Packing and dispatch departments often have several places where goods of up to 50 kg are lifted by hand, but too little work at any one of them for a fixed hoist. They need a mobile vacuum tube lifter: one that stands free on the floor, works beside people all shift, and moves to the next place with an ordinary hand pallet truck. One person must be able to guide and lift with it, and must not be able to drop a hanging load by mistake. Loads have smooth, closed tops. The halls are dry but dusty, at 5 to 40 °C, and their floors may not be drilled.

| Need | Target or limit |
|---|---|
| Rated load | 50 kg |
| Height of the suction face | from 100 mm or lower to 1,700 mm or higher, with at least 1,300 mm in one lift |
| Reach in front of the base | at least 2,000 mm |
| Lifting and lowering | up to 1 m/s; lowering never faster than that |
| Standing area | at most 1,200 x 1,000 mm |
| Parked for transit | at most 2,500 mm high and 1,800 mm long overall |
| Parked to full working height | at most 20 s |
| Mass | at most 1,500 kg |
| Stability | restoring moment at least 1.5 times tipping moment, load anywhere in reach |
| Pallet truck | forks 540 mm across, 1,150 mm long, 85 mm high when lowered |
| Supply | 400 V three-phase, 16 A, IEC 60309 coupler; at most 2,500 W |
| Safety | EN 14238: grip at least twice the load, release only by two actions; the load sinks and stays gripped if power fails |
| Volume | 60 a year |
| Works cost | at most EUR 12,000 |

# The design

**What the load asks for**

The load and the handle pull on the arm with about 530 N. The worst case for the base is that pull at full reach straight ahead. For the column's drive it is the same pull at full height, with the outstretched arms at 45 degrees.

**1. Tube and suction plate share one vacuum**

A dry vane pump with a relief valve holds 600 mbar. A lift tube of 120 mm bore has 113 cm², so it pulls 0.06 N/mm² x 11,310 mm² = 680 N. A 100 mm tube would pull 470 N and could not lift the rated load.

Grip and tube see the same vacuum, which the load itself sets, so the safety of the grip is a ratio of areas. A round 125 mm plate has hardly more area than the tube. An oval lip of 245 x 125 mm has 263 cm², or 2.3 times the tube, at every load.

The pump moves 50 m³/h. Over 113 cm² that is 1.2 m/s before leakage.

**2. A column that shrinks for the door**

From the machine's top to the suction face is 1,159 mm with the tube drawn up. Gripping at 1,700 mm therefore needs a top at about 2,860 mm, and a fixed column would not pass under 2,500 mm. The column telescopes by 680 mm: 2,210 mm high when right down, 2,430 mm parked, 2,890 mm at work.

It parks 220 mm above its lowest. Right down, the folded elbow would overhang the front at 1.89 m, about head height; parked, it is at 2.11 m, and 70 mm are left under 2,500 mm for the pallet truck's lift. The controller lets the column go lower only while both its buttons are held, for greasing.

Column and tube are matched, so that a load that sinks when the pump stops reaches the floor. A 2,150 mm hose, 603 mm drawn up, would be taut after 1,550 mm with the suction face still 261 mm up, and the load would drop once leaks let air in. The hose is 2,430 mm long. In proportion it takes 683 mm drawn up and is taut after 1,750 mm. From 1,731 mm at the highest, the face comes down to 71 mm before the cord at the end of the stroke begins to pull, at 1,660 mm, and would be at the floor before the hose is taut.

The outer tube is 120 x 200 x 6 mm, the inner one 80 x 160 x 5 mm, both S355. The moment at the column is about 2.4 kN m, which gives the inner tube 2.4 x 10⁶ / 95,000 mm³ = 25 MPa straight ahead. With the arms at 45 degrees the weaker axis bends too, which makes about 34 MPa. Stiffness and play matter more than strength. Sixteen acetal pads at the corners, 670 mm apart at full height, run with 0.25 mm of play a side. Shims behind them take up the scatter of ordinary hollow section, so neither tube is machined on its faces.

**3. Raising it by motor**

The moving parts and the load weigh about 150 kg, or 1,470 N. Straight ahead, pad friction adds 0.15 x 2 x 2.4 / 0.67 = 1.1 kN; with the arms at 45 degrees I estimate 1.3 kN. Together that is 2.8 kN. Even with no load on, a hand crank would have to lift 100 kg by 460 mm in 20 s, or 23 W before friction, each time the machine is unparked. A ball-screw actuator rated at 4,000 N and 55 mm/s does it in 8 s; that its brake holds 1,470 N is for its maker to confirm.

**4. Reach that folds away**

- A straight rail reaching 2,000 mm past a base about 800 mm deep is 2,800 mm long, against 1,800 mm allowed.
- Two links pivoted at the column would load the first pivot with 530 N x 2.7 m = 1.4 kN m at the required reach. A fixed boom that carries the pivot forward halves that.

So a 1,500 mm boom carries links of 700 and 910 mm. They reach about 2,315 mm beyond the feet and fold back over the base, 1,605 mm overall. The links swing by hand; motors would spend the cost aim on something a light push does.

The boom is 80 x 100 x 5 mm and sees about 50 MPa at the column. Most of that comes and goes with each load, so the weld's fatigue life is to be worked out. The shoulder has two 30210 taper roller bearings in O arrangement. Their load centres lie about 51 mm apart, so 1.07 kN m gives 21 kN on each. The elbow has two 32008.

**5. Air without a hose on the arm**

An outside hose would wind up on joints that turn all round. The air runs inside the boom, the hollow pivot pins and the arms, and down a telescopic pipe in the column. The 28 x 17 mm port in the top swivel's housing is the narrowest place between pump and tube: 13.9 l/s through 440 mm² is 32 m/s. Shaft seals face outward, so that outside air presses their lips on.

**6. Standing without anchors**

At full reach the load, lifter and arms tip with about 1.7 kN m about the front feet. A factor of 1.5 needs some 770 kg low in the base. Outriggers at the front would save part of that, but would stand where people pick. The ballast is nine 20 mm steel plates of 93 kg, laser-cut, which needs no casting pattern. With the floor plate they restore 3.2 kN m. Channels under the floor guide the forks; their edges are 96 mm up and clear the lowered forks by 11 mm.

**7. One hand on the valves**

- The trigger opens a bleed port; air enters and the load goes down.
- A limiter throttles that air as the load grows. I estimate at most 0.9 m/s.
- A hover valve lets the empty handle float.
- The release button is blocked by a bolt that the tube's vacuum draws up. Above 45 mbar it is locked, so the load must stand and the trigger must vent the tube first.
- If the pump stops, a flap at the top shuts, and a screw sets how fast the load sinks.
- At the end of the stroke a cord pulls the limiter shut, so that, while the pump runs, the tube never hangs taut with its vacuum gone.

These bodies are full of ducts and chambers. Moulds would have to be written off over 60 sets a year, so they are sintered in PA12, and those that carry air are sealed.

**8. Keeping the arm off the column**

A steel yoke hangs from the boom round the column's head and carries two 25 mm buffer strips. It rises with the arm, so it is always level with what could strike. For transit, a permanent magnet on a bracket at the boom's side holds the folded head without current; current releases it.

**9. Electrics**

The stop button works through a safety relay on two contactors in series, ahead of both pump and column drive. The switchgear sits in a closed, sealed box. Pump, actuator and control supply are rated at 1.5 + 0.48 + 0.1 = 2.1 kW, which leaves 0.4 kW for losses, or 0.3 kW at the controller's limit of 25 A. If they come to more, that limit must drop.

**Making**

- Base frame, column, boom and arms: sawn sections and laser-cut plate, welded and coated.
- Panels, hood and brackets: laser-cut and folded, the hood's top rolled; the panels hook in at the foot.
- Pivot housings and hubs: turned; the housings' bearing seats are bored after welding.
- Guide pads: milled. Flat seals and gaskets: cut from sheet.
- Bought: pump, actuator, bearings, lift tube, magnet, switchgear, feet.

**Assembly and service**

1. Weld the base; fit the feet; bolt on the outer column.
2. Stack and bolt the ballast before anything overhangs.
3. Build the actuator and stand pipe into the inner column, lower it in, pin it, and fit the upper pads.
4. Fit the guard, pump, filter, hoses and electrics.
5. Hang the arms from below and set the bearings with their nuts.
6. Fit hood and panels, then lifter and parking catch.
7. Teach the column's three heights: right down, parked and at work; set the hover and sink screws.

The pads are greased from outside through 24 nipples, with the arms swung out and the column run right down, below its parking height. Their shims can be changed with the column standing.

**Check against the brief**

| Target | Verdict |
|---|---|
| 50 kg | pull met: 680 N against 530 N; creep and fatigue of the sintered parts to be worked out |
| Suction height | 31 to 1,731 mm as drawn, all 1,700 mm in one lift: met for 100 mm and for 1,300 mm in one lift. 1,700 mm up isn't shown: the tube's drawn-up length is to be checked and the jib's sag worked out, with 31 mm to spare at the top; beyond that the column needs more stroke |
| Reach | met: 2,315 mm (2,000) |
| Speed | to be tested |
| Standing area | met: 1,030 x 830 mm (1,200 x 1,000) |
| Parked size | met: 2,430 mm high (2,500), 1,605 mm long (1,800) |
| Raising time | met: 8 s at rated speed (20) |
| Mass | met: 1,300 kg (1,500) |
| Stability | met: 3.2 / 1.7 = 1.9 (1.5) from plates and floor alone |
| Pallet truck | met: channels 572 mm across for 540 mm, 96 mm up for 85 mm, open at both ends for 1,150 mm |
| Dust, 5 to 40 °C | pump filter and sealed switchgear box drawn; heat under the hood and in the box to be worked out |
| One person | push at the handle to be tested |
| Supply | 400 V, 16 A inlet met; 2,500 W to be tested |
| EN 14238 | grip met at 2.3 (2); stroke enough for loads 71 mm high or more to sink to the floor from any height; interlock and sinking to be tested |
| Volume | suited: no piece made for it needs a mould or forming tool of its own |
| Cost | not costed, which must come before release; hand-swung arms, plate ballast, stock sections and sintering serve it |

Still open:

- If the pump stops, a load less than 71 mm high may hang short of the floor, by less than 71 mm, and drop that last bit. The brief asks for a suction face down to 100 mm, but also for a grip that lasts. Cord, hose and column stroke must grow, or the buyer must rule out such loads.
- Pads run dry would take about 4.0 kN, all that the actuator is rated for, so greasing matters, and its interval must be set.
- With the trigger held in at the end of the stroke, the load may bob. The cord's elastic tail must be tuned to stop that.

design.py (build123d, millimetres) builds the pieces and their assembly, and ends with product, the parts list, where each made piece names the folder of its shop programs. Its other words: bodies: what moves as one, the first standing still; joins: how the copies of a body hold; joints: a tree, each at 0 in the pose drawn; stops: copies that meet at the end of a range; loops: pins that close a linkage; followers: pushed along until they touch; springs: their two ends; cables: drawn only; order: each copy with the way it comes from, and how far; show: about six seconds of the product at work; tube: a soft hose that may be pinched shut; slings: cloth or cord fast to two bodies; carries: the load of its use; yearly: how many are made in a year; spec: the ratings, loads, sizes and flows of such a product; drives: what moves each axis; tools: tool points with their payload. Part 1 of 5:

FILE: design.py
"""Mobile vacuum tube lifter for 50 kg, with its column right down, jib folded, tube drawn up in its net. It parks PARK_LIFT higher."""
import functools
import math

from build123d import *


UP = (Align.CENTER, Align.CENTER, Align.MIN)
DOWN = (Align.CENTER, Align.CENTER, Align.MAX)
CUT = Mode.SUBTRACT
X, Y, Z = Vector(1, 0, 0), Vector(0, 1, 0), Vector(0, 0, 1)
SIDES = (-1, 1)
PITCH = {3: 0.5, 4: 0.7, 5: 0.8, 6: 1, 8: 1.25, 10: 1.5, 12: 1.75, 16: 2, 20: 2.5}  # ISO 261, coarse
CLEAR = {3: 3.4, 4: 4.5, 5: 5.5, 6: 6.6, 8: 9, 10: 11, 16: 18}  # ISO 273
CLINCH = {5: (6.4, 8.7, 2), 6: (8.7, 11, 4)}  # self-clinching nuts: shank, body, height
SUNK = 2.24  # head of an ISO 10642 screw, in diameters


def corners(x, y):
    return [(i * x, j * y) for i in SIDES for j in SIDES]


def polar(radius, angle):
    return radius * math.cos(math.radians(angle)), radius * math.sin(math.radians(angle))


def facing(at, way, across=None):
    """The place at a point whose z runs that way."""
    return Plane(origin=at, z_dir=way, x_dir=across).location


# ---- Base frame
BODY_W, BODY_D, BODY_TOP = 990, 790, 745
PLINTH_Z, PLINTH_H, BAND_T = 120, 120, 10
PLINTH_TOP = PLINTH_Z + PLINTH_H
FLOOR_W, FLOOR_D = BODY_W - 2 * BAND_T, BODY_D - 2 * BAND_T
FLOOR_Z, FLOOR_T = 126, 20
FLOOR_TOP = FLOOR_Z + FLOOR_T
FEET, FOOT_D, FOOT_M, FOOT_H, FOOT_STUD = corners(455, 355), 120, 20, 46, 135
EYES, EYE_M = corners(380, 360), 12
GUIDE_X, GUIDE_W, GUIDE_L, GUIDE_H, GUIDE_T = 185, 210, 560, 30, 4  # for forks 540 across
SHEET_T = 1.5
SKIN_X, SKIN_Y = BODY_W / 2 - SHEET_T, BODY_D / 2 - SHEET_T  # outer faces of posts and panels
POST_W, POST_D, POST_T, POST_H = 20, 40, 3, BODY_TOP - PLINTH_TOP
FRONT_SPAN, SIDE_SPAN = 2 * (SKIN_X - POST_W), 2 * (SKIN_Y - POST_D)
RAIL_H, RAIL_W, RAIL_T, FRONT_RAIL_T, REAR_RAIL_T = 60, 30, 5, 4, 6
BALLAST_W, BALLAST_D, BALLAST_T, BALLAST_N = 910, 710, 20, 8
BALLAST_NOTCH, BALLAST_BAY = 30, (265, 125)  # room for the foot studs and for the column
BALLAST_BOLTS = [(x, y) for x in (-350, 230) for y in (-290, 110)]
DECK_Z = FLOOR_TOP + BALLAST_N * BALLAST_T
DECK_TOP = DECK_Z + BALLAST_T

# ---- Panels; on each, x runs along it, y up from the plinth and z inward
SEAM = 1.5
PANEL_H, FRONT_W, SIDE_W = POST_H - SEAM, FRONT_SPAN - 2 * SEAM, SIDE_SPAN - 2 * SEAM
PANEL_FLANGE, FLANGE_SPAN, HOOK_IN, HOOK_DOWN = 15, (20, 430), 10, 25
KEEPER_W, KEEPER_T, KEEPER_IN = 100, 5, 15  # behind each panel's hook; an unlatched panel stops ajar on it
FASTENER_Z = 702
FASTENER_Y = FASTENER_Z - PLINTH_TOP
FRONT_FASTENERS, SIDE_FASTENERS = (-360, 0, 360), (-260, 0, 260)
REAR_FASTENERS, PANEL_HOLE, WELD_NUT = (-280, 0, 280), 10, (14, 6.5)  # DIN 929 M8
BOND_X, BOND_YS, HOOD_BOND, FRAME_EARTH_X, TAB_L = -130, (435, 485), (-60, 520), -416, 11  # earth tabs on panel and rail
LATCH_M, LATCH_D, LATCH_L = 16, 22, 12
FAN, FAN_T, FAN_PITCH, FAN_Y = 180, 65, 152.7, 300
FAN_FLANGE = 5
VENT_W, VENT_STEP, VENT_L, VENT_ROWS, VENT_AT = 8, 12, 120, 14, (-250, 220)
LINING_T, LINING_SPAN = 20, (100, 425)
FRONT, REAR, LEFT, RIGHT = (facing((-way.X * SKIN_X, -way.Y * SKIN_Y, PLINTH_TOP), way, Z.cross(way)) for way in (Y, -Y, X, -X))

# ---- Hood
HOOD_X, HOOD_Y = BODY_W / 2 + 1, BODY_D / 2 + 1
HOOD_BROW, HOOD_KNEE, HOOD_CROWN = (-HOOD_Y, 818, 25), (-130, 920, 1200), (342, 1025, 110)  # y, z, inside radius
HOOD_LINE = [(HOOD_Y, BODY_TOP), HOOD_CROWN, HOOD_KNEE, HOOD_BROW, (-HOOD_Y, BODY_TOP)]
HOOD_SLOPE = math.atan2(HOOD_CROWN[1] - HOOD_KNEE[1], HOOD_CROWN[0] - HOOD_KNEE[0])
HOOD_CREASE, HOOD_LEAN, HOOD_FLANGE = 770, 5.5, 32
HOOD_SCREW_X, HOOD_SCREW_Y = 474, 250
HOOD_NOTCH = (303, 445, 175)  # from x to x, behind y
CONSOLE_W, CONSOLE_L, CONSOLE_T, CONSOLE_SCREWS, CONSOLE_WINDOW = 130, 176, 2, corners(57, 80), (100, 146)
BUTTON_HOLE, BUTTON_M = 22.3, 22  # IEC 60947-5-1
STOP_AT, PUMP_BUTTON_AT, COLUMN_BUTTONS_AT, RESET_AT = (-28, -50), (28, -50), [(28, 0), (28, 50)], (-28, 50)
BUTTONS_AT = [STOP_AT, PUMP_BUTTON_AT, *COLUMN_BUTTONS_AT, RESET_AT]
LIGHT_L, LIGHT_W, LENS_L, LENS_W, LIGHT_SCREW = 340, 40, 300, 16, 162
LENS_BASE_W, LENS_BASE_T, LIGHT_GAP, LIGHT_BOARD_W, BOARD_T = 30, 2, 6, 20, 1.6


def on_hood(x, y):
    return Pos(x, y, HOOD_KNEE[1] + (y - HOOD_KNEE[0]) * math.tan(HOOD_SLOPE)) * Rot(math.degrees(HOOD_SLOPE), 0, 0)


CONSOLE, LIGHT = on_hood(368, 84), on_hood(-75, 25)

# ---- Column; x and y from its centre
COLUMN_X, COLUMN_Y, LIFT_STROKE, PARK_LIFT = 380, 280, 680, 220  # parked, the elbow is above head height; only for greasing does the column go right down
OVERRUN = 6  # from where the actuator's own end switch stops it to the hard stop
COLUMN = Pos(COLUMN_X, COLUMN_Y)
FLANGE_T, FLANGE_W, FLANGE_SPAN_Y, FLANGE_NOTCH = 15, 208, (-145, 103), (62, 58)
FLANGE_BOLTS = [*((s * 83, y) for s in SIDES for y in (-120, -55, 10)), (-83, 75), (0, -123)]
OUTER_W, OUTER_D, OUTER_T, OUTER_R, OUTER_Z, OUTER_TOP = 120, 200, 6, 12, FLOOR_TOP + FLANGE_T, 2040
INNER_W, INNER_D, INNER_T, INNER_R, INNER_Z = 80, 160, 5, 10, 640
PAD_W, PAD_H, PAD_M, GUIDE_PLAY = 20, 50, 5, 0.25  # a pair on each face, out at the corners, with this play a side
SHIM_T = 1.5  # other thicknesses take up the tubes' scatter and the pads' wear
PAD_T = (OUTER_W - INNER_W) / 2 - OUTER_T - SHIM_T - GUIDE_PLAY
PAD_SCREWS, SHOE_SLEEVE, SHOE_SINK = (-12, 12), (5.3, 8, 5), 11
GREASE_M, GREASE_THREAD, GREASE_WAY, GREASE_POCKET = 6, 5.5, 3, (11, 1)  # DIN 3405 A nipples
HATCH_Z, HATCH_YS = 570, (-50, 50)  # under the lowered shoes of the rear and the right face, for their shims
PAD_Z, SHOE_Z = OUTER_TOP - PAD_H / 2, INNER_Z + PAD_H / 2  # middles of the upper pads and the lower shoes
STOP_M, STOP_L, STOP_BOSS_D, STOP_BOSS_T = 10, 20, 24, 5
STOP_ZS = (SHOE_Z - (PAD_H + STOP_M) / 2 - OVERRUN, SHOE_Z + (PAD_H + STOP_M) / 2 + LIFT_STROKE + OVERRUN)
WIPER_T, WIPER_GRIP, WIPER_FREE, WIPER_YS = 2, 0.3, 5, (15, 60)  # the lip presses on the inner column; its clamp stands back
BLOCK_Z, BLOCK_W, BLOCK_H, BLOCK_SPAN, BLOCK_LEAD = 345, 100, 85, (-87, 87), 3  # 3 a side to spare in the narrowest bore of EN 10219
BLOCK_PINS, BLOCK_PIN_HOLE, BLOCK_SCREW_Z, BLOCK_SCREW_L = [(-55, 62), (72, 20)], 12.2, 30, 12  # y, and z on the block
AIR_Y, AIR_Z, AIR_BORE, NIPPLE_M, NIPPLE_THREAD, NIPPLE_HOLE = 44, 372, 31, 33, 16, 56
PIPE_D, PIPE_T, PIPE_SEAT, PIPE_TOP, PIPE_PLAY = 38, 2, 30, 1620, 0.3
PIPE_LEAD, PIPE_TIP = 2, 37  # leads the stand pipe through its O-ring
PIPE_Z = BLOCK_Z + BLOCK_H - PIPE_SEAT
SLIDE_PIPE_D, SLIDE_PIPE_T, SLIDE_PIPE_Z, SLIDE_PIPE_HOLE = 45, 2.5, 700, 45.1
BUSH_D, BUSH_GUIDE, BUSH_SOCKET, BUSH_GROOVE = 54, 30, 25, (43.2, 13, 17)
RAM_Y, RAM_LOW, RAM_HIGH, RAM_PIN, RAM_EYE_W, RAM_EYE_D = -8, 412, 2065, 12, 25, 28
RAM_TUBE_D, RAM_TUBE_TOP, RAM_ROD_D, RAM_ROD_Z, RAM_MOTOR_Y, RAM_MOTOR_D, RAM_MOTOR_L = 45, 1420, 30, 520, -54, 56, 135
RAM_GEAR = (20, 80)  # the gearbox, above the lower pin
RAM_PIN_SPAN, BLOCK_PIN_SPAN = (w + 1.5 for w in (INNER_W, OUTER_W))  # between the circlips: the widest tube of EN 10219, coated, and 0.4 or more
PIN_END, PIN_NOSE, PIN_TIP = 7, 4, 8
RAM_SOCKET = (10, 24, 20)  # on the motor, behind the service hole
SERVICE_Y, SERVICE_Z, SERVICE_D = -45, 520, 70
ROD_GUIDE_PLAY, ROD_GUIDE_T, ROD_GUIDE_HUB = 1.6, 8, (44, 36)  # 0.7 a side is left in the narrowest bore of EN 10219
SEAM_RELIEF, FUNNEL = (36, 3), (20, 12.6, 8)  # in the rod guide
TRUNK_Y, TRUNK_W, TRUNK_H, TRUNK_SPAN = 3, 25, 12, (830, 1870)
CORD_D, CLAMP_T, CLAMP_REACH, CLAMP_ZS = 5, 1.2, 10.5, (820, 1930)  # the lock's cable and its P-clips
CHAIN_OFF, CHAIN_W, CHAIN_H, CHAIN_WALL, CHAIN_PITCH = 14, 22, 18, 1.5, 30
CHAIN_Y, CHAIN_R, CHAIN_Z, CHAIN_LINKS = -18, 60, 1515, (14, 6, 20)  # the loop's centre; links in the fixed run, the loop, the moving run
CHAIN_X = -OUTER_W / 2 - CHAIN_OFF - CHAIN_W / 2
CHAIN_ENDS = [(CHAIN_Y + CHAIN_R, CHAIN_Z + CHAIN_LINKS[0] * CHAIN_PITCH), (CHAIN_Y - CHAIN_R, CHAIN_Z + CHAIN_LINKS[2] * CHAIN_PITCH)]
CHAIN_SCREWS, CHAIN_TAB_W = (8, 23), 16  # above each end

# ---- Jib
BOOM_Z, BOOM_W, BOOM_H, BOOM_T, BOOM_R, BOOM_L, BOOM_CAP_T = 2100, 80, 100, 5, 8, 1500, 5
INNER_ARM, OUTER_ARM, INNER_ANGLE, OUTER_ANGLE = 700, 910, 153, 56
ARM_Z, ARM_W, ARM_H, ARM_T, ARM_R = 2024, 50, 80, 6, 9
FOREARM_Z, FOREARM_W, FOREARM_H, FOREARM_T, FOREARM_R = 1921, 40, 60, 5, 7.5
RISER_X, HEAD_Z = 780, 2035
CAP_T, GASKET_T, CAP_M, CAP_THREAD = 4, 1, 4, 9
SHOULDER_Z, SHOULDER_D, SHOULDER_H, SHOULDER_FLAT, SHOULDER_SCREWS = BOOM_Z, 140, 105, 57, 58
SHOULDER_HUB_D, SHOULDER_HUB_H, SHOULDER_HUB_FLAT = 88, 119, 32
SHOULDER_SEAL, SHOULDER_LAND, SHOULDER_PORT, SHOULDER_AIR = (70, 100, 10), (80, 33.75, 45), (50, 72, 94), 32
SHOULDER_NUT = (70, 11)
ELBOW_Z, ELBOW_D, ELBOW_H, ELBOW_FLAT, ELBOW_SCREWS = 1978, 100, 92, 41, 42
ELBOW_HUB_D, ELBOW_HUB_H, ELBOW_HUB_FLAT = 70, 90, 25
ELBOW_SEAL, ELBOW_LAND, ELBOW_PORT, ELBOW_AIR = (50, 72, 8), (60, 29, 36), (36, 61, 79), 28
ELBOW_NUT = (58, 9)
SWIVEL_Z, SWIVEL_D, SWIVEL_H, SWIVEL_FLAT, SWIVEL_SCREWS = 2005, 70, 58, 28.5, 28
SWIVEL_BEARING, SWIVEL_LAND, SWIVEL_PORT, SWIVEL_AIR = (30, 42, 7), (38, 7, 10), (28, 27, 44), 24  # 6806
SWIVEL_SEAL = (32, 42, 7)  # runs on the shoulder under the inner rings
TIGHT, SNUG, SLIP, CONE_SLIP = 0.02, 0.04, 0.01, 0.02  # N7 round a ball bearing; P7 round a cup; g6 in a ball bearing, and in a cone
PIVOT_GAP, FINE, PORT_R, SHIELD_T = 2, 1.5, 6.5, 0.3  # hub to housing; the pins' thread pitch
DRAIN_Z, DRAIN_M, DRAIN_THREAD, DRAIN_CORE = 2012, 8, 16, 6.8  # lets water out of the shoulder hub
GAUGE_Z, GAUGE_M, GAUGE_L, GAUGE_COLLAR = 2030, 16, 12, (21, 3)  # a port for a vacuum gauge in the riser, shut by a DIN 908 plug
# ISO 355: bore, outside, width, cone, cup, roller, rollers, raceway angle, roller angle, apex
BEARING_30210 = (50, 90, 21.75, 20, 17, 9.4, 20, 16, 14.1, -128)
BEARING_32008 = (40, 68, 19, 19, 14.5, 6.6, 22, 13.9, 12.4, -114)
SHOULDER = COLUMN * Pos(0, OUTER_D / 2 - BOOM_L)
INNER = SHOULDER * Rot(0, 0, INNER_ANGLE)
ELBOW = INNER * Pos(INNER_ARM, 0)
OUTER = ELBOW * Rot(0, 0, OUTER_ANGLE - INNER_ANGLE)
SWIVEL = OUTER * Pos(OUTER_ARM, 0)
LIFTER = Pos(SWIVEL.position) * Rot(0, 0, -20)

# ---- Parking catch; x from its pad on the boom's left face, y from its back, z from the boom's underside
CATCH_T, CATCH_REACH, CATCH_L, CATCH_LEG, CATCH_WING, CATCH_DROP = 4, 100, 90, (-88, -18, 90), 80, 95
CATCH_SCREWS, CATCH_PAD = [(y, z) for y in (-73, -33) for z in (30, 75)], (10, 70, 75)
BUMPER_X, BUMPER_D, BUMPER_H, MOUNT_D, MOUNT_H, MOUNT_STUD, MOUNT_THREAD = 55, 40, 30, 40, 30, 23, 10
LOCK_D, LOCK_L, LOCK_Z, LOCK_GROMMET, STRIKER = 55, 36, -63, 12, (60, 62, 6)
LOCK_Y = -CATCH_T - MOUNT_H - LOCK_L / 2
CATCH = Pos(COLUMN_X - BOOM_W / 2 - CATCH_PAD[0], SWIVEL.position.Y + SWIVEL_D / 2 + STRIKER[2] + LOCK_L / 2 - LOCK_Y, BOOM_Z)
LOCK_X = round(SWIVEL.position.X - CATCH.position.X)
EDGE_D, EDGE_GRIP, EDGE_L = 20, 12, 60  # rubber on the bracket's two ends

# ---- Slew guard, round the column's head and the energy chain; x and y from the column's centre
GUARD_T, GUARD_R, GUARD_FRONT, GUARD_SPACERS, GUARD_SPACER_D = 6, 14, -110, (50, 20), 16  # spacers left and right
GUARD_XS = [side * (BOOM_W / 2 + CATCH_PAD[0] + length) for side, length in zip(SIDES, GUARD_SPACERS)]
GUARD_EAR_W, GUARD_EAR_TOP, GUARD_BACK = 80, 2190, 85
BUFFER_H, BUFFER_T, HEAD_BUFFER, ARM_BUFFER = 40, 25, (1975, 105), (1930, -70)  # z, and how far back each reaches

# ---- Lift tube and net
HANDLE_Z, TUBE_STROKE, UNHOOK = 1303, 1700, 8  # from the column's highest, a sinking load reaches the floor within this stroke
CUFF_D, CUFF_BORE, CUFF_L = 120, 110, 45  # the hose's bore
WAIST_L, BEAD_D = 22, 124  # the hose is stretched over a bead, and clamped behind it
RIM_D, RIM_Z, RIM_T = 148, 1988, 14  # the top cuff's rim
CEILING, CHECK_ROOM_D, CHECK_ROOM_H = -6, 60, 15  # from the rim's underside
CHECK_D, CHECK_T, CHECK_SCREW_R, CHECK_HOLE, CHECK_HOLE_R, CHECK_FLAP_D, CHECK_LIFT = 100, 3, 41, 11, 14, 47, 6
CHECK_SEAT_T, CHECK_FLAP_T, CHECK_BEAD = 1.5, 2, 1
REEL_D, REEL_W, REEL_L, REEL_THREAD = 40, 14, 50, 10  # holds the cord that shuts the bleed at the end of the tube's stroke
TUBE_Z = HANDLE_Z + 2
TUBE_L = RIM_Z - TUBE_Z
TUBE_WALL, TUBE_ROOT, TUBE_CREST, TUBE_FOLDS = 1.2, 119, 126, 42  # a working bore of 120
SLEEVE_WALL, SLEEVE_ROOT, SLEEVE_CREST, SLEEVE_FOLDS = 0.8, 130, 137, 28
BAND_W, TUBE_BAND_W, BAND_THICK, WORM_W, SLEEVE_LAP = 12, 20, 0.8, 10, 4
STRAP_W, STRAP_T, STRAP_ANGLES, HOOP_ZS = 25, 1.5, (45, 135, 225, 315), (1807, 1632, 1457)
BUCKLE_ANGLE, BUCKLE_ARC, BUCKLE_H, BUCKLE_T = 12, 34, 32, 7
BAIL_Z, RING_D, RING_H = 1394, 160, 30
RING_BORE, RING_MOUTH, RING_FLOOR, RING_BOSS = 141, 145, 4, (8, 2.5)
STRAP_Z = BAIL_Z - RING_H / 2 + RING_FLOOR
STRAP_L = RIM_Z + RIM_T - STRAP_Z
NET_R = RIM_D / 2 + STRAP_T
BAIL_T, BAIL_PLAY, BAIL_REACH, BAIL_BAR, BAIL_CORNER, BAIL_SWING = 2, 0.6, 100, (36, 56), (58, 68), 19
BAIL_X = RING_D / 2 + BAIL_PLAY + BAIL_T
BAIL_SHANK, BAIL_ELBOW, BAIL_LUG, HOOK_TIP, HOOK_LIP = -15, -54, (-31, -22), 11, 6  # y from its pivot; the lip's height
BAIL_PIVOT, PARK_PIN, PARK_PIN_Z, PARK_PIN_X, PARK_PIN_L, PARK_BOSS = 6, 6, -4, 44, 45, (11, 78)

# ---- Handle; z from its top, +x toward the trigger
HANDLE = LIFTER * Pos(0, 0, HANDLE_Z)
GRIP = [  # z, back, front, half width
    (-10, -50, 50, 50), (-22, -50, 50, 50), (-34, -50, 50, 49), (-44, -47, 47, 43), (-54, -41, 38, 31), (-64, -37, 24, 22), (-76, -38, 10, 19),
    (-92, -46, 0, 19), (-108, -56, -9, 19), (-125, -66, -18, 19), (-143, -74, -26, 19), (-160, -78, -32, 19), (-178, -79, -36, 18), (-196, -76, -38, 16)]
HEAD_WALL, NECK, COLLAR = 3.5, (84, -10, -14), (92, -14, -22)
NECK_PLAY = 0.4  # over the shells' lip, which hangs on the collar; each of the two sintered pieces strays by 0.16
DUCT_X, DUCT_D, DUCT_W, DUCT_SPIGOT_D, DUCT_SPIGOT_Z = -25, 20, 18, 26, -31
BLEED_X, BLEED_D, SEAT_Z, BLEED_PAD_D, BLEED_PAD_T, BLEED_WAY = 19, 30, -23, 35, 2, (-18, -2)
PLUG = [(29.4, 0), (27, 1.5)]  # d and height; 370 mm2 are open with the trigger right in, and 20 kg hang still at a third of its way
VALVES_Z, VALVE_WALL, VALVE_BOSS_D, VALVE_SCREWS = 28, 3, 9, [(31, -37), (26, 8), (25, 41), (-9, 41), (-8, 7), (-13, -35), (9, -47)]
LIMITER_AT, LIMITER_ROOM, LIMITER_D, LIMITER_WAY, LIMITER_STEM, LIMITER_EYE = (10, -19), 48, 33, 16, 6, 39
LIMITER_PLUG = [(28.2, 0), (28.2, 9), (26.5, 12)]  # d and height; in its seat it leaves 390 mm2 at rest and 82 from 7 of its way on
LIMITER_SPRING, LIMITER_SPRING_L, LIMITER_Z = (14, 1.4), 32, VALVES_Z - LIMITER_WAY
HOVER_AT, HOVER_INLET, POPPET_ROOM, POPPET_SEAT, POPPET_D, POPPET_T, POPPET_LEG, POPPET_STEM = (8, 27), 22, 36, 24, 28, 2.5, 5, 4
POPPET_GAP, HOVER_SPARE = 4, 1.5  # under the valve cap; the hover screw's way down
POPPET_Z = VALVES_Z + GASKET_T - POPPET_GAP
VALVE_CAP_T, TOWER_WALL, POPPET_SPRING_L, HOVER_SPRING = 4, 2, 14, (7, 0.5)
HOVER_POST = (10, 2, 19)  # d, from z, to z
INTAKE_XS, INTAKE_Z, INTAKE, HEAD_ROOM_X = (8, 18, 28), -37, (24, 8), 37.5
LEVER_W, LINK_W, LEVER_PIN, LINK_PIN, PRINT_PLAY, PIN_PLAY = 16, 5, 4, 3, 0.3, 0.1
TRIGGER_PIVOT, TRIGGER_EYE, LEVER_PIVOT, LEVER_EYE, TRIGGER_SWING = (-2, -52), (18, -44), (-3, -28), (20, -32), 15
TRIGGER_BACK = [(4, -62), (8, -80), (5, -100), (6, -113)]
TRIGGER_FACE = [(17, -111), (16, -102), (19, -89), (24, -77), (29, -68), (20, -62), (13, -52), (4, -50)]
TRIGGER_SPRING_Z, TRIGGER_SPRING_X, TRIGGER_SPRING = -76, (-6, 13), (6, 0.6)
SHELL_SCREWS, SHELL_SEAT, SHELL_PILOT = [(-42, -29), (42, -29), (-39, -160), (-70, -186)], 5, 2.3
SHELL_POCKET, SHELL_NOTCHES = 6.2, [(-1, 16), (1, 16), (1, 7.5), (-1, 9.5)]  # each screw's pocket opens that way along x, from that far off the seam, where its wall gets thin
VALVE_AT, VALVE_TILT, VALVE_STROKE = (-42, -125), 25, 6  # the release valve, square to the grip
VALVE = Pos(VALVE_AT[0], 0, VALVE_AT[1]) * Rot(0, 90 + VALVE_TILT, 0)
VALVE_ROOMS = [(8, -18, -14), (22, -14, -7), (20, -7, -4), (31, -4, 7), (7.4, 7, 19)]  # spring, tube side, port, gripper side, vent and guide
VENT_SEAT_D, VENT_BOSS_D, RELEASE_FLOOR, RELEASE_BACK = 9, 11, 13, 19.5
VALVE_DISC_D, VALVE_DISC_T, VALVE_NECK, RELEASE_SPRING = 24, 5, 5, (7, 0.7)
RELEASE_W, RELEASE_H, RELEASE_FACE = 16, 22, (25, 36)
BOLT_T, BOLT_W, BOLT_NECK_W, BOLT_SHANK_W, BOLT_LIFT = 6, 12, 4, 9, 3  # the interlock
BOLT_FOOT, BOLT_SHOULDER, BOLT_HEAD, BOLT_STUB = (6.2, 8.5), 16, (24, 27), (9, 31)  # up the grip; the stub's d and top
BELLOWS_U, BELLOWS_ROOT, BELLOWS_CREST, BELLOWS_WALL, BELLOWS_FOLDS, BELLOWS_TOP = 10.5, 11, 15, 0.4, 3, 46  # 133 mm2
BELLOWS_FLANGE, BELLOWS_GRIP, SENSE_D = (48, 50), 0.4, 3  # the flange is pinched between the shells; the way from the duct
BOLT_SPRING, BOLT_SPRING_SPAN = (5, 0.3), (BOLT_STUB[1], 53)
BOLT_U = (RELEASE_FLOOR + RELEASE_BACK) / 2
SINK_Z, SINK_R, SINK_M, SINK_HOLE, SINK_L, SINK_LEAK = -4.5, 54, 5, 4.2, 16, 3  # the screw's tip half covers the leak
TILT_Z, NOSE_R, NOSE_W, CHEEK_R, CHEEK_T = -180, 16, 32, 18, 20
TILT = HANDLE * Pos(0, 0, TILT_Z)
YOKE_W = NOSE_W + 2 * (PRINT_PLAY + CHEEK_T)
TILT_PIN_D, TILT_BORE, TILT_WINDOW, TILT_RING_SEAT, CHEEK_WALL, CHEEK_SLOT = 20, 16, (13, 18), (28, 2.25), 3, (20, 10)
AXLE_PLATE, AXLE_PLATE_Z, AXLE_SCREWS = (36, 11, 3), -13, (-14, 14)
DOME = [(48, -16.3), (66, -19.5), (80, -26.5), (89, -35), (92, -42)]  # d, and z from the tilt axis
GRIPPER_BEARING, RETAINER_T, RETAINER_BORE, RETAINER_SCREWS, DETENT_R = (45, 58, 7), 4, 54, corners(25, 25), 36  # 6809
RETAINER_GRIP, DETENT_M, DETENT_L, DETENT_BALL, DETENT_HOLE = 7.2, 8, 16, 4.5, 3.6
BEARING_Z = DOME[-1][1]
DISC_Z, DISC_D, DISC_T = BEARING_Z - RETAINER_T - 1, 88, 10
STUB_D, COUPLING_D, COUPLING_L, SOCKET_H, GRIPPER_AIR = 32, 35, 7, 7, 26
PLUNGER_M, PLUNGER_L, PLUNGER_PIN, PLUNGER_R = 8, 16, 5, 44.5  # the quick coupling's two latches
LATCH_HOLE = 6  # 0.5 a side: the sintered plate strays by 0.25 at the socket's floor, and as much at the latch
PLATE_Z, PLATE_W, PLATE_T, LIP_W, LIP_H = DISC_Z - DISC_T, 118, 9, 125, 6
LIP_L = 245  # the suction plate is oval
RIB_YS, RIB = (35, 65, 95), (60, 4, 4)  # the load rests on these
SCREEN_D, SCREEN_T, LIP_STRETCH = 50, 1, 2.5

PUMP_Y, PUMP_Z, PUMP_SPAN, PUMP_JOINT, PUMP_D, MOTOR_D = -190, 480, (-410, 170), -130, 220, 176
MOUNTS, PUMP_FOOT_T = [(x, PUMP_Y + s * 130) for x in (-260, 80) for s in SIDES], 10
PUMP_BOX_X, EXHAUST_X, SILENCER_Z = -230, 40, PUMP_Z + PUMP_D / 2 + 5
TAIL_D, TAIL_REACH, TAIL_Z, TAIL_BEND, TAIL_HOLE = 38, 180, 92, 45, 52  # the exhaust is led down through the floor
TAIL_AT = (EXHAUST_X, PUMP_Y + TAIL_REACH)
FILTER_D, FILTER_H, FILTER_EAR_R, FILTER_EARS = 150, 230, 90, (135, 225, 290)
FILTER = Pos(COLUMN_X, PUMP_Y, DECK_TOP)
HOSE_BORE, HOSE_D, SPIGOT_L, HOSE_GRIP = 38, 46, 50, 40
NIPPLE_Y, NIPPLE_HEX = COLUMN_Y + BLOCK_SPAN[0], 25
COLUMN_HOSE = (PUMP_Y + FILTER_D / 2 + SPIGOT_L - HOSE_GRIP, NIPPLE_Y - NIPPLE_HEX - SPIGOT_L + HOSE_GRIP)
PUMP_HOSE = (PUMP_SPAN[1] + SPIGOT_L - HOSE_GRIP, COLUMN_X - FILTER_D / 2 - SPIGOT_L + HOSE_GRIP)
GEAR_W, GEAR_H, GEAR_T, GEAR_FLANGE, GEAR_FEET = 600, 355, 3, 40, (-260, 0, 260)
GEAR = facing((-155, 200, DECK_TOP), Y, -X)  # the electrical plate: y up, z toward the rear panel
COVER_W, COVER_SPAN, COVER_DEEP, COVER_FLANGE, COVER_SEAL_T, COVER_GAP = 556, (12, 350), 122, 20, 4, 2.6
COVER_SCREWS = [(side * (COVER_W + COVER_FLANGE + 2) / 2, y) for side in SIDES for y in (70, 290)]
DIN_W, DIN_H, DIN_L, DIN_Y, DIN_SCREW = 35, 7.5, 530, 235, 258  # EN 60715
DEVICES = {  # x on the plate, width, height, depth
    "Circuit breaker": (-220, 54, 85, 70), "Phase monitor": (-178, 22.5, 90, 75), "Safety contactor": (-140, 45, 80, 85), "Motor protector": (-44, 45, 90, 80),
    "Pump contactor": (4, 45, 80, 85), "Motor controller": (66, 72, 90, 75), "Safety relay": (117, 22.5, 100, 110), "Control supply": (158, 54, 90, 100),
    "Terminal strip": (219, 62, 55, 45)}
CONTACTOR_STEP = 48
PSU_AT, PSU, PSU_SCREWS = (-105, 85), (295, 127, 41), corners(110, 45)
BOARD_AT, BOARD_W, BOARD_H, BOARD_SCREWS, STANDOFF_L = (160, 90), 160, 100, [*corners(75, 45), (0, -45), (0, 45)], 10
PORTS = {name: (x, y) for y, row in ((38, ("supply", "driver", "pump", "phases", "safety")), (-38, ("light", "lock", "heights", "buttons", "program")))
         for x, name in zip((-57, -38, -19, 19, 38), row)}  # the control board's plugs
POWER_WAY, SIGNAL_WAY = 16, 12  # the holes by which cables leave the closed box
POWER_WAYS = {name: (DEVICES[name][0], y) for name, y in (("Circuit breaker", 325), ("Pump contactor", 165), ("Motor controller", 325))}
SIGNAL_WAYS = {"stop": (117, 328), "reset": (117, 306), "earth": (205, 325), "fan": (235, 325), "buttons": (255, 70), "lock": (255, 95), "light": (255, 120)}
LIGHT_PORT = (-140, 0)
EARTH_AT, SUPPLY_EARTH_AT = (62, 60), (0, 108)
SUPPLY_W, SUPPLY_H, SUPPLY_T, SUPPLY_FLANGE, SUPPLY_FEET = 110, 300, 3, 60, (-35, 35)
SUPPLY = facing((205, 340, DECK_TOP), Y, -X)  # the bracket of the inlet and the main switch; both end behind the rear panel, out of the truck's way
SUPPLY_FOOT_Z, GEAR_FOOT_Z = -42, -24
INLET_AT, INLET_HOLE, INLET_SCREWS, SWITCH_AT = (0, 165), 58, corners(30, 30), (0, 65)  # IEC 60309, 16 A, 3P+N+E
COUPLER_ROOM = (100, -56, 120)  # the rear panel's opening for the coupler and its open lid: wide, and from below to above the inlet's axis
SWITCH_ROOM = 64


# ---- Features that many pieces share
def outline(*points):
    """The half section of a round piece, from (diameter, z) or (diameter, z, chamfer)."""
    places, path = [Vector(p[0] / 2, p[1]) for p in points], []
    for k, here in enumerate(places):
        near = places[k - 1], places[(k + 1) % len(places)]
        path += [here + (p - here).normalized() * points[k][2] for p in near] if len(points[k]) > 2 else [here]
    with BuildSketch(Plane.XZ) as section:
        Polygon(*path, align=None)
    return section.sketch


def profile(points, plane):
    """A closed outline from (u, v) or (u, v, radius)."""
    with BuildSketch(plane) as section:
        Polygon(*[p[:2] for p in points], align=None)
        for u, v, *radius in points:
            if radius:
                fillet(section.vertices().sort_by_distance((u, v, 0))[0], radius[0])
    return section.sketch


def folded(points, thickness, plane):
    """The section of a folded sheet, from the corners (u, v, inside radius) of one face; the metal lies to its left."""
    places = [Vector(p[:2]) for p in points]
    lefts = [Z.cross(b - a).normalized() for a, b in zip(places, places[1:])]
    near, far = [], []
    for point, place, a, b in zip(points, places, [lefts[0], *lefts], [*lefts, lefts[-1]]):
        across = place + (a + b) * (thickness / (1 + a.dot(b)))
        radii = [point[2] + thickness, point[2]][::1 if a.cross(b).Z > 0 else -1] if len(point) > 2 else []
        near.append((place.X, place.Y, *radii[:1]))
        far.append((across.X, across.Y, *radii[1:]))
    return profile(near + far[::-1], plane)


def box_section(w, h, wall, radius, plane):
    with BuildSketch(plane) as section:
        RectangleRounded(w, h, radius)
        RectangleRounded(w - 2 * wall, h - 2 * wall, radius - wall, mode=CUT)
    return section.sketch


def angle_section(w, h, wall, plane):
    return profile([(0, 0), (w, 0), (w, wall), (wall, wall), (wall, h), (0, h)], plane)


def rod(at, way, d, length, mode=Mode.ADD):
    with Locations(facing(at, way)):
        Cylinder(d / 2, length, align=UP, mode=mode)


def drill(at, way, d, depth):
    rod(at, way, d, depth, CUT)


def tap(at, way, m, depth):
    """A blind thread; its core hole goes three pitches deeper."""
    drill(at, way, m, depth)
    drill(at, way, m - PITCH[m], depth + 3 * PITCH[m])


def block(xs, ys, zs, mode=Mode.ADD):
    with Locations((sum(xs) / 2, sum(ys) / 2, sum(zs) / 2)):
        Box(*(abs(b - a) for a, b in (xs, ys, zs)), mode=mode)


def both(size):
    return -size / 2, size / 2


@functools.cache
def ring(bore, outside, length):
    with BuildPart() as tube:
        Cylinder(outside / 2, length, align=UP)
        Hole(bore / 2)
    return tube.part


def coil(d, wire, length):
    return ring(d - 2 * wire, d, length)


@functools.cache
def turned(*points):
    with BuildPart() as piece:
        revolve(outline(*points), Axis.Z)
    return piece.part


# ---- Base frame
def make_floor_plate():
    with BuildPart() as plate:
        Box(FLOOR_W, FLOOR_D, FLOOR_T, align=UP)
        for thread, places in ((FOOT_M, FEET), (EYE_M, EYES), (16, BALLAST_BOLTS), (16, [(COLUMN_X + x, COLUMN_Y + y) for x, y in FLANGE_BOLTS])):
            with Locations(*places):
                Hole(thread / 2)
        with Locations(TAIL_AT):
            Hole(TAIL_HOLE / 2)
    return plate.part


def plinth_band(length):
    with BuildPart() as band:
        Box(length, BAND_T, PLINTH_H)
    return band.part


def make_long_band():
    return plinth_band(BODY_W)


def make_short_band():
    return plinth_band(FLOOR_D)


def make_keeper():
    with BuildPart() as bar:
        block(both(KEEPER_W), (FLOOR_TOP - PLINTH_TOP, 0), (0, KEEPER_T))
    return bar.part


def make_fork_guide():
    half = GUIDE_W / 2
    with BuildPart() as guide:
        extrude(folded([(half, -GUIDE_H), (half, 0, GUIDE_T), (-half, 0, GUIDE_T), (-half, -GUIDE_H)], GUIDE_T, Plane.XZ), GUIDE_L / 2, both=True)
    return guide.part


def make_corner_post():
    with BuildPart() as post:
        extrude(angle_section(POST_W, POST_D, POST_T, Plane.XY), POST_H / 2, both=True)
    return post.part


def make_front_rail():
    with BuildPart() as rail:
        extrude(angle_section(RAIL_W, RAIL_W, FRONT_RAIL_T, Plane.YZ), FRONT_SPAN / 2, both=True)
    return rail.part


def make_side_rail():
    with BuildPart() as rail:
        extrude(angle_section(RAIL_H, RAIL_W, RAIL_T, Plane.ZX), SIDE_SPAN / 2, both=True)
        for y in SIDE_FASTENERS:
            drill((0, y, BODY_TOP - FASTENER_Z), X, CLEAR[8], RAIL_T)
        for side in SIDES:
            drill((SKIN_X - SHEET_T - HOOD_SCREW_X, side * HOOD_SCREW_Y, 0), Z, CLEAR[6], RAIL_T)
    return rail.part


def make_rear_rail():
    with BuildPart() as rail:
        Box(FRONT_SPAN, REAR_RAIL_T, RAIL_H)
        for x, y, d in (*((x, FASTENER_Y, CLEAR[8]) for x in REAR_FASTENERS), (FRAME_EARTH_X, BOND_YS[1], 5)):
            drill((x, REAR_RAIL_T / 2, y - POST_H + RAIL_H / 2), -Y, d, REAR_RAIL_T)
    return rail.part


def ballast_outline():
    with BuildSketch() as plan:
        Rectangle(BALLAST_W, BALLAST_D)
        with Locations(*FEET):
            Rectangle(2 * BALLAST_NOTCH, 2 * BALLAST_NOTCH, mode=CUT)
        with Locations(BALLAST_BAY):
            Rectangle(BALLAST_W, BALLAST_D, align=Align.MIN, mode=CUT)
        fillet(plan.vertices(), 10)
        with Locations(*BALLAST_BOLTS):
            Circle(BALLAST_T / 2, mode=CUT)
        with Locations(TAIL_AT):
            Circle(TAIL_HOLE / 2, mode=CUT)
    return plan.sketch


def make_ballast_plate():
    with BuildPart() as plate:
        extrude(ballast_outline(), BALLAST_T)
        with Locations(*MOUNTS):  # room for the tips of the pump's mounts
            Hole(BALLAST_T / 2)
    return plate.part


FILTER_SCREWS = [tuple((FILTER * Pos(*polar(FILTER_EAR_R, angle))).position)[:2] for angle in FILTER_EARS]
GEAR_SCREWS = [tuple((GEAR * Pos(x, 0, GEAR_FOOT_Z)).position)[:2] for x in GEAR_FEET]
SUPPLY_SCREWS = [tuple((SUPPLY * Pos(x, 0, SUPPLY_FOOT_Z)).position)[:2] for x in SUPPLY_FEET]


def make_deck_plate():
    """The top plate of the ballast, tapped for all that stands on it."""
    with BuildPart() as plate:
        extrude(ballast_outline(), BALLAST_T)
        with Locations(*MOUNTS, *FILTER_SCREWS, *GEAR_SCREWS, *SUPPLY_SCREWS):
            Hole(8 / 2)
    return plate.part


# ---- Panels and lining
def panel(width, fasteners, hole, openings=None):
    """A panel hooks behind the plinth, and has a stiffening flange down each side."""
    half, (low, high), t = width / 2, FLANGE_SPAN, SHEET_T
    with BuildPart() as sheet:
        extrude(folded([(-HOOK_DOWN, HOOK_IN), (0, HOOK_IN, t), (0, 0, t), (PANEL_H, 0)], t, Plane.YZ), half, both=True)
        for side in SIDES:
            block((side * (half - 3 * t), side * half), (low - 2 * t, high + 2 * t), (0, t), CUT)
        flanges = [(-half, PANEL_FLANGE), (-half, 0, t), (half, 0, t), (half, PANEL_FLANGE)]
        extrude(folded(flanges, t, Plane.XZ.offset(-high)), high - low, dir=-Y)
        with Locations(*[(x, FASTENER_Y) for x in fasteners]):
            Hole(hole / 2)
        if openings:
            extrude(openings, t, mode=CUT)
    return sheet.part


def fan_openings():
    with BuildSketch() as openings:
        for row in range(-6, 7):
            with Locations((0, FAN_Y + row * VENT_STEP)):
                SlotOverall(round(2 * math.sqrt((FAN / 2 - 6) ** 2 - (row * VENT_STEP) ** 2)), VENT_W)
        with Locations(*[(x, FAN_Y + y) for x, y in corners(FAN_PITCH / 2, FAN_PITCH / 2)]):
            Circle(CLEAR[5] / 2)
    return openings.sketch


def on_rear(point):
    return tuple((REAR.inverse() * SUPPLY * Pos(*point)).position)[:2]


def rear_openings():
    wide, low, high = COUPLER_ROOM
    with BuildSketch() as openings:
        with Locations(VENT_AT):
            with GridLocations(VENT_L + 20, VENT_STEP, 2, VENT_ROWS):
                SlotOverall(VENT_L, VENT_W)
        with Locations(on_rear((INLET_AT[0], INLET_AT[1] + (low + high) / 2))):
            RectangleRounded(wide, high - low, 8)
        with Locations(on_rear(SWITCH_AT)):
            RectangleRounded(wide, SWITCH_ROOM, 8)
    return openings.sketch


def make_front_panel():
    return panel(FRONT_W, FRONT_FASTENERS, LATCH_M + 0.3)


def make_left_panel():
    return panel(SIDE_W, SIDE_FASTENERS, PANEL_HOLE)


def make_right_panel():
    return panel(SIDE_W, SIDE_FASTENERS, PANEL_HOLE, fan_openings())


def make_rear_panel():
    return panel(FRONT_W, REAR_FASTENERS, PANEL_HOLE, rear_openings())


def lining(xs, window=None):
    with BuildPart() as foam:
        block(xs, LINING_SPAN, (0, LINING_T))
        if window:
            with Locations(window[0]):
                Box(*window[1], LINING_T, align=UP, mode=CUT)
    return foam.part


def make_front_lining():
    return lining(both(FRONT_W - 50))


def make_left_lining():
    return lining(both(SIDE_W - 20))


def make_right_lining():
    return lining(both(SIDE_W - 20), ((0, FAN_Y), (FAN + 20, FAN + 20)))


def make_rear_lining():
    return lining((25 - FRONT_W / 2, 30), (VENT_AT, (2 * VENT_L + 40, (VENT_ROWS + 1) * VENT_STEP)))


# ---- Hood: a rolled top between two sides, welded and ground flush
def hood_side_line(side, inward=0.0):
    rise = HOOD_CROWN[1] - HOOD_CREASE
    x = HOOD_X - inward
    return [(side * x, BODY_TOP), (side * x, HOOD_CREASE), (side * (x - rise * math.tan(math.radians(HOOD_LEAN))), HOOD_CROWN[1])]


def make_hood_top():
    (x, _), crease, top = hood_side_line(1, SHEET_T + 0.05)
    half = [(x - 2 * SHEET_T, BODY_TOP - SHEET_T), (x - 2 * SHEET_T, BODY_TOP + 2 * SHEET_T), (x, BODY_TOP + 2 * SHEET_T), crease, top]
    with BuildPart() as hood:
        extrude(folded(HOOD_LINE, SHEET_T, Plane.YZ), HOOD_X, both=True)
        extrude(profile(half + [(-u, v) for u, v in half[::-1]], Plane.XZ), BODY_D, both=True, mode=Mode.INTERSECT)
        with Locations(on_hood(HOOD_NOTCH[0], HOOD_NOTCH[2])):
            Box(HOOD_NOTCH[1] - HOOD_NOTCH[0], BODY_D, BODY_D, align=(Align.MIN, Align.MIN, Align.CENTER), mode=CUT)
        with BuildSketch(Plane(CONSOLE)):
            RectangleRounded(*CONSOLE_WINDOW, 6)
            with Locations(*CONSOLE_SCREWS):
                Circle(CLEAR[4] / 2)
        with BuildSketch(Plane(LIGHT)):
            RectangleRounded(LENS_L + 2, LENS_W + 2, 2)
            with GridLocations(2 * LIGHT_SCREW, 0, 2, 1):
                Circle(CLEAR[3] / 2)
        extrude(amount=-SHEET_T, mode=CUT)
    return hood.part


def hood_side(side):
    foot, crease, top = hood_side_line(side)
    line = [(side * (HOOD_X - HOOD_FLANGE), BODY_TOP), (*foot, SHEET_T), (*crease, 4 * SHEET_T), top][::side]
    edge = [(y, z, *(r + SHEET_T for r in radius)) for y, z, *radius in HOOD_LINE]
    with BuildPart() as sheet:
        extrude(folded(line, SHEET_T, Plane.XZ), BODY_D, both=True)
        extrude(profile(edge, Plane.YZ), BODY_W, both=True, mode=Mode.INTERSECT)
        for end in SIDES:
            block((0, side * (HOOD_X - 2 * SHEET_T)), (end * (HOOD_Y - 5), end * BODY_D), (BODY_TOP, BODY_TOP + SHEET_T), CUT)
            drill((side * HOOD_SCREW_X, end * HOOD_SCREW_Y, BODY_TOP), Z, CLINCH[6][0], SHEET_T)
    return sheet.part


def make_hood_left():
    return hood_side(-1)


def make_hood_right():
    return hood_side(1)


def make_console():
    with BuildPart() as plate:
        with BuildSketch():
            RectangleRounded(CONSOLE_W, CONSOLE_L, 5)
            with Locations(*BUTTONS_AT):
                Circle(BUTTON_HOLE / 2, mode=CUT)
            with Locations(*CONSOLE_SCREWS):
                Circle(CLEAR[4] / 2, mode=CUT)
        extrude(amount=CONSOLE_T)
    return plate.part


def light_strip(width, thickness, window=False):
    with BuildPart() as strip:
        with BuildSketch():
            RectangleRounded(LIGHT_L, width, 2)
            if window:
                RectangleRounded(LENS_L, LENS_W, 2, mode=CUT)
            with GridLocations(2 * LIGHT_SCREW, 0, 2, 1):
                Circle(CLEAR[3] / 2, mode=CUT)
        extrude(amount=thickness)
    return strip.part


def make_light_frame():
    return light_strip(LIGHT_W, SHEET_T, window=True)


def make_light_lens():
    with BuildPart() as lens:
        add(light_strip(LENS_BASE_W, LENS_BASE_T))
        with BuildSketch(Plane.XY.offset(LENS_BASE_T)):
            RectangleRounded(LENS_L - 0.6, LENS_W - 0.6, 2)
        extrude(amount=2 * SHEET_T)
    return lens.part


def make_light_board():
    return light_strip(LIGHT_BOARD_W, BOARD_T)


# ---- Column
WALLS = (X, Y, -X, -Y)


def on_wall(way, w, d, z):
    """The middle of one face of an upright box section: y up, z outward."""
    return facing((way.X * w / 2, way.Y * d / 2, z), way, Z.cross(way))


def tracks(w, d, z):
    """The places of a ring of pads on an upright box section: two to a face, as far apart as the inner column's flats allow."""
    return [on_wall(way, w, d, z) * Pos(side * ((INNER_D if way.X else INNER_W) / 2 - INNER_R - PAD_W / 2), 0) for way in WALLS for side in SIDES]


def drill_in(places, d, depth):
    with Locations(*places):
        Cylinder(d / 2, depth, align=DOWN, mode=CUT)


PAD_HOLES, SHOE_HOLES = ([place * Pos(0, y) for place in tracks(OUTER_W, OUTER_D, z) for y in PAD_SCREWS] for z in (PAD_Z, SHOE_Z))

GREASE_HOLES = [*tracks(OUTER_W, OUTER_D, PAD_Z), *SHOE_HOLES]
STOP_HOLES = [place for z in STOP_ZS for place in tracks(OUTER_W, OUTER_D, z)[1:3]]
HATCHES = [*(on_wall(X, OUTER_W, OUTER_D, HATCH_Z) * Pos(y, 0) for y in HATCH_YS), on_wall(Y, OUTER_W, OUTER_D, HATCH_Z)]
CROSS_PINS = [(RAM_Y, -RAM_PIN / 2), *BLOCK_PINS]  # the foot block lands on the first, with its holes in line for the others
WIPER_SCREWS = [(side * (OUTER_W - OUTER_T) / 2, y) for side in SIDES for y in WIPER_YS]


def make_column_flange():
    with BuildPart() as flange:
        with BuildSketch() as plan:
            with Locations((0, sum(FLANGE_SPAN_Y) / 2)):
                Rectangle(FLANGE_W, FLANGE_SPAN_Y[1] - FLANGE_SPAN_Y[0])
            with Locations(FLANGE_NOTCH):
                Rectangle(FLANGE_W, FLANGE_W, align=Align.MIN, mode=CUT)
            fillet(plan.vertices(), 8)
            with Locations(*FLANGE_BOLTS):
                Circle(CLEAR[16] / 2, mode=CUT)
        extrude(amount=FLANGE_T)
    return flange.part


def make_outer_column():
    """Each pad has a grease nipple, and each lowered shoe one opposite each screw; with those out, a hexagon key slackens the shoe."""
    foot = Pos(0, 0, -OUTER_Z)
    with BuildPart() as tube:
        extrude(box_section(OUTER_W, OUTER_D, OUTER_T, OUTER_R, Plane.XY), OUTER_TOP - OUTER_Z)
        for places, d in ((PAD_HOLES, CLEAR[PAD_M]), (GREASE_HOLES, GREASE_M), (STOP_HOLES, STOP_M), (HATCHES, SERVICE_D)):
            drill_in([foot * place for place in places], d, OUTER_T)
        for y, z in CROSS_PINS:
            drill((-OUTER_W / 2, y, BLOCK_Z + z - OUTER_Z), X, BLOCK_PIN_HOLE, OUTER_W)
        drill((-OUTER_W / 2, RAM_Y, BLOCK_Z + BLOCK_SCREW_Z - OUTER_Z), X, 10, OUTER_W)
        for x, y in WIPER_SCREWS:
            for side in SIDES:
                tap((x, side * y, OUTER_TOP - OUTER_Z), -Z, 3, 6)
        for rise in CHAIN_SCREWS:
            drill((-OUTER_W / 2, CHAIN_ENDS[0][0], CHAIN_ENDS[0][1] + rise - OUTER_Z), X, 5, OUTER_T)
        for z in CLAMP_ZS:
            drill((-OUTER_W / 2, TRUNK_Y + CLAMP_REACH, z - OUTER_Z), X, 4, OUTER_T)
        drill((-OUTER_W / 2, SERVICE_Y, SERVICE_Z - OUTER_Z), X, SERVICE_D, OUTER_T)
        drill((0, -OUTER_D / 2, AIR_Z - OUTER_Z), Y, NIPPLE_HOLE, OUTER_T)
    return tube.part


def make_stop_boss():
    return ring(STOP_M, STOP_BOSS_D, STOP_BOSS_T)


def make_inner_column():
    with BuildPart() as tube:
        extrude(box_section(INNER_W, INNER_D, INNER_T, INNER_R, Plane.XY), BOOM_Z - INNER_Z)
        drill_in([place * Pos(0, y) for place in tracks(INNER_W, INNER_D, SHOE_Z - INNER_Z) for y in PAD_SCREWS], PAD_M, INNER_T)
        drill((-INNER_W / 2, RAM_Y, RAM_HIGH - INNER_Z), X, RAM_PIN + 0.1, INNER_W)
    return tube.part


def make_guide_pad():
    """Grease comes through its middle into a pocket in the sliding face."""
    with BuildPart() as pad:
        Box(PAD_W, PAD_H, PAD_T, align=DOWN)
        with Locations(*[(0, y) for y in PAD_SCREWS]):
            Hole(PAD_M / 2)
        Hole(GREASE_WAY / 2)
        drill((0, 0, -PAD_T), Z, *GREASE_POCKET)
    return pad.part


def make_guide_shoe():
    """Its counterbores hold the grease."""
    with BuildPart() as shoe:
        Box(PAD_W, PAD_H, PAD_T, align=UP)
        with Locations(*[(0, y, PAD_T) for y in PAD_SCREWS]):
            CounterBoreHole((SHOE_SLEEVE[1] + 0.1) / 2, SHOE_SINK / 2, PAD_T - SHOE_SLEEVE[2])
    return shoe.part


def make_guide_shim():
    """Slotted, so that it slides down behind a pad, or up behind a shoe, whose screws are only slackened."""
    with BuildPart() as shim:
        with BuildSketch():
            Rectangle(PAD_W, PAD_H)
            with Locations((0, PAD_SCREWS[1] - PAD_H / 2)):
                SlotCenterToCenter(PAD_H, CLEAR[PAD_M], rotation=90, mode=CUT)
        extrude(amount=SHIM_T)
    return shim.part


def half_frame(gap):
    """Covers half of the outer column's mouth, up to that gap from the inner column."""
    with BuildPart() as frame:
        with BuildSketch():
            RectangleRounded(OUTER_W, OUTER_D, OUTER_R)
            RectangleRounded(INNER_W + 2 * gap, INNER_D + 2 * gap, INNER_R + gap, mode=CUT)
            Rectangle(OUTER_W, OUTER_D, align=(Align.CENTER, Align.MAX), mode=CUT)
            with Locations(*WIPER_SCREWS):
                Circle(CLEAR[3] / 2, mode=CUT)
        extrude(amount=WIPER_T)
    return frame.part


def make_wiper():
    return half_frame(-WIPER_GRIP)


def make_wiper_clamp():
    return half_frame(WIPER_FREE)


CLEVIS_W, CLEVIS_END, CLEVIS_DEPTH, CLEVIS_R = RAM_EYE_W + 1, RAM_Y + 24, 34, 9


def make_foot_block():
    """Carries the actuator's lower pin and the stand pipe, and leads the air out to the front.
    It touches no wall of the column: cross pins carry it, and a set screw from each side centres it on them."""
    with BuildPart() as foot:
        block(both(BLOCK_W), BLOCK_SPAN, (0, BLOCK_H))
        chamfer(foot.faces().sort_by(Axis.Z)[0].edges(), BLOCK_LEAD)
        with BuildSketch(Plane.XY.offset(BLOCK_H)):
            with Locations((0, RAM_Y)):
                RectangleRounded(CLEVIS_W, 2 * (CLEVIS_END - RAM_Y), CLEVIS_R)
        extrude(amount=-CLEVIS_DEPTH, mode=CUT)
        drill((-BLOCK_W / 2, RAM_Y, RAM_LOW - BLOCK_Z), X, RAM_PIN, BLOCK_W)
        drill((0, AIR_Y, BLOCK_H), -Z, PIPE_D + PIPE_PLAY, PIPE_SEAT)
        drill((0, AIR_Y, BLOCK_H), -Z, AIR_BORE, BLOCK_Z + BLOCK_H - AIR_Z)
        drill((0, BLOCK_SPAN[0], AIR_Z - BLOCK_Z), Y, AIR_BORE, AIR_Y - BLOCK_SPAN[0] + 12)
        drill((0, BLOCK_SPAN[0], AIR_Z - BLOCK_Z), Y, NIPPLE_M, NIPPLE_THREAD + 4)  # ISO 261, M33 x 2
        for y, z in BLOCK_PINS:
            drill((-BLOCK_W / 2, y, z), X, BLOCK_PIN_HOLE, BLOCK_W)
    return foot.part


def make_stand_pipe():
    bore, top = PIPE_D - 2 * PIPE_T, PIPE_TOP - PIPE_Z
    return turned((bore, 0), (PIPE_D, 0), (PIPE_D, top - PIPE_LEAD), (PIPE_TIP, top), (bore, top))


def make_slide_pipe():
    return ring(SLIDE_PIPE_D - 2 * SLIDE_PIPE_T, SLIDE_PIPE_D, BOOM_Z + BOOM_T - SLIDE_PIPE_Z)


def make_seal_bush():
    bore, socket, top, (groove, low, high) = PIPE_D + 0.4, SLIDE_PIPE_D + PIPE_PLAY, BUSH_GUIDE + BUSH_SOCKET, BUSH_GROOVE
    return turned((bore, 0, 1), (BUSH_D, 0, 0.5), (BUSH_D, top, 0.5), (socket, top, 1), (socket, BUSH_GUIDE), (bore, BUSH_GUIDE),
                  (bore, high), (groove, high), (groove, low), (bore, low))


CLIP_12 = (11.5, 1.1)  # DIN 471 groove


def clip_pin(span):
    """Its circlips stand that far apart, and its tapered ends find the holes."""
    (groove, wide), inside, end = CLIP_12, span / 2, span / 2 + PIN_END
    half = [(RAM_PIN, inside), (groove, inside), (groove, inside + wide), (RAM_PIN, inside + wide), (RAM_PIN, end - PIN_NOSE), (PIN_TIP, end), (0, end)]
    return turned(*[(d, -z) for d, z in half[::-1]], *half)


def make_actuator_pin():
    return clip_pin(RAM_PIN_SPAN)


def make_block_pin():
    return clip_pin(BLOCK_PIN_SPAN)


def make_rod_guide():
    """Bonded on the rod's eye, it leads that up the inner column and stops under the boom, with the eye level with the pin's holes.
    It clears the tube's seam on any face, and its funnels let the pin draw the eye into line."""
    wide, deep, top = INNER_W - 2 * (INNER_T + ROD_GUIDE_PLAY), INNER_D - 2 * (INNER_T + ROD_GUIDE_PLAY), BOOM_Z - RAM_HIGH - PRINT_PLAY
    (hub_w, hub_d), (relief_w, relief), (mouth, throat, funnel_l) = ROD_GUIDE_HUB, SEAM_RELIEF, FUNNEL
    with BuildPart() as guide:
        with BuildSketch(Plane.XY.offset(top)):
            with Locations((0, -RAM_Y)):
                RectangleRounded(wide, deep, INNER_R)
        extrude(amount=-ROD_GUIDE_T)
        chamfer(guide.faces().sort_by(Axis.Z)[-1].edges(), ROD_GUIDE_T / 2)
        with Locations(*[Pos(0, -RAM_Y) * on_wall(way, wide, deep, top) for way in WALLS]):
            Box(relief_w, 2 * ROD_GUIDE_T, 2 * relief, mode=CUT)
        drill((0, AIR_Y - RAM_Y, top), -Z, BUSH_D + 2, ROD_GUIDE_T)
        block(both(relief_w), (AIR_Y - RAM_Y, deep), (top, top - ROD_GUIDE_T), CUT)
        block(both(hub_w), both(hub_d), (-RAM_EYE_D / 2, top - ROD_GUIDE_T))
        block(both(RAM_EYE_W + PRINT_PLAY), both(RAM_EYE_D + PRINT_PLAY), both(RAM_EYE_D), CUT)
        drill((-hub_w / 2, 0, 0), X, throat, hub_w)
        with Locations(*[facing((side * hub_w / 2, 0, 0), -side * X) for side in SIDES]):
            Cone(mouth / 2, throat / 2, funnel_l, align=UP, mode=CUT)
    return guide.part


# ---- Jib: boom and arms are sealed, and lead the air
BOOM_SPAN = (OUTER_D / 2 - BOOM_L + SHOULDER_FLAT, OUTER_D / 2 - BOOM_CAP_T)
FOREARM_BEVEL = math.degrees(math.atan2(FOREARM_W, FOREARM_H))


def make_boom():
    with BuildPart() as boom:
        extrude(box_section(BOOM_H, BOOM_W, BOOM_T, BOOM_R, Plane.ZX.offset(BOOM_SPAN[0])), BOOM_SPAN[1] - BOOM_SPAN[0])
        drill((0, AIR_Y, -BOOM_H / 2), Z, SLIDE_PIPE_HOLE, BOOM_T)
    return boom.part


CATCH_MIDDLE = [sum(values) / len(CATCH_SCREWS) for values in zip(*CATCH_SCREWS)]
CHAIN_BLOCK_L = CHAIN_OFF + (OUTER_W - BOOM_W) / 2


def make_bracket_pad():
    """Takes the screws of the parking bracket or of the slew guard, so that none pierces the boom."""
    (thick, long, high), (y0, z0) = CATCH_PAD, CATCH_MIDDLE
    with BuildPart() as pad:
        block((0, thick), both(long), both(high))
        for y, z in CATCH_SCREWS:
            drill((0, y - y0, z - z0), X, 8, thick)
    return pad.part


def make_chain_block():
    with BuildPart() as foot:
        block((0, CHAIN_BLOCK_L), both(CHAIN_TAB_W), (0, CHAIN_PITCH))
        for rise in CHAIN_SCREWS:
            tap((0, 0, rise), X, 5, 11)
    return foot.part
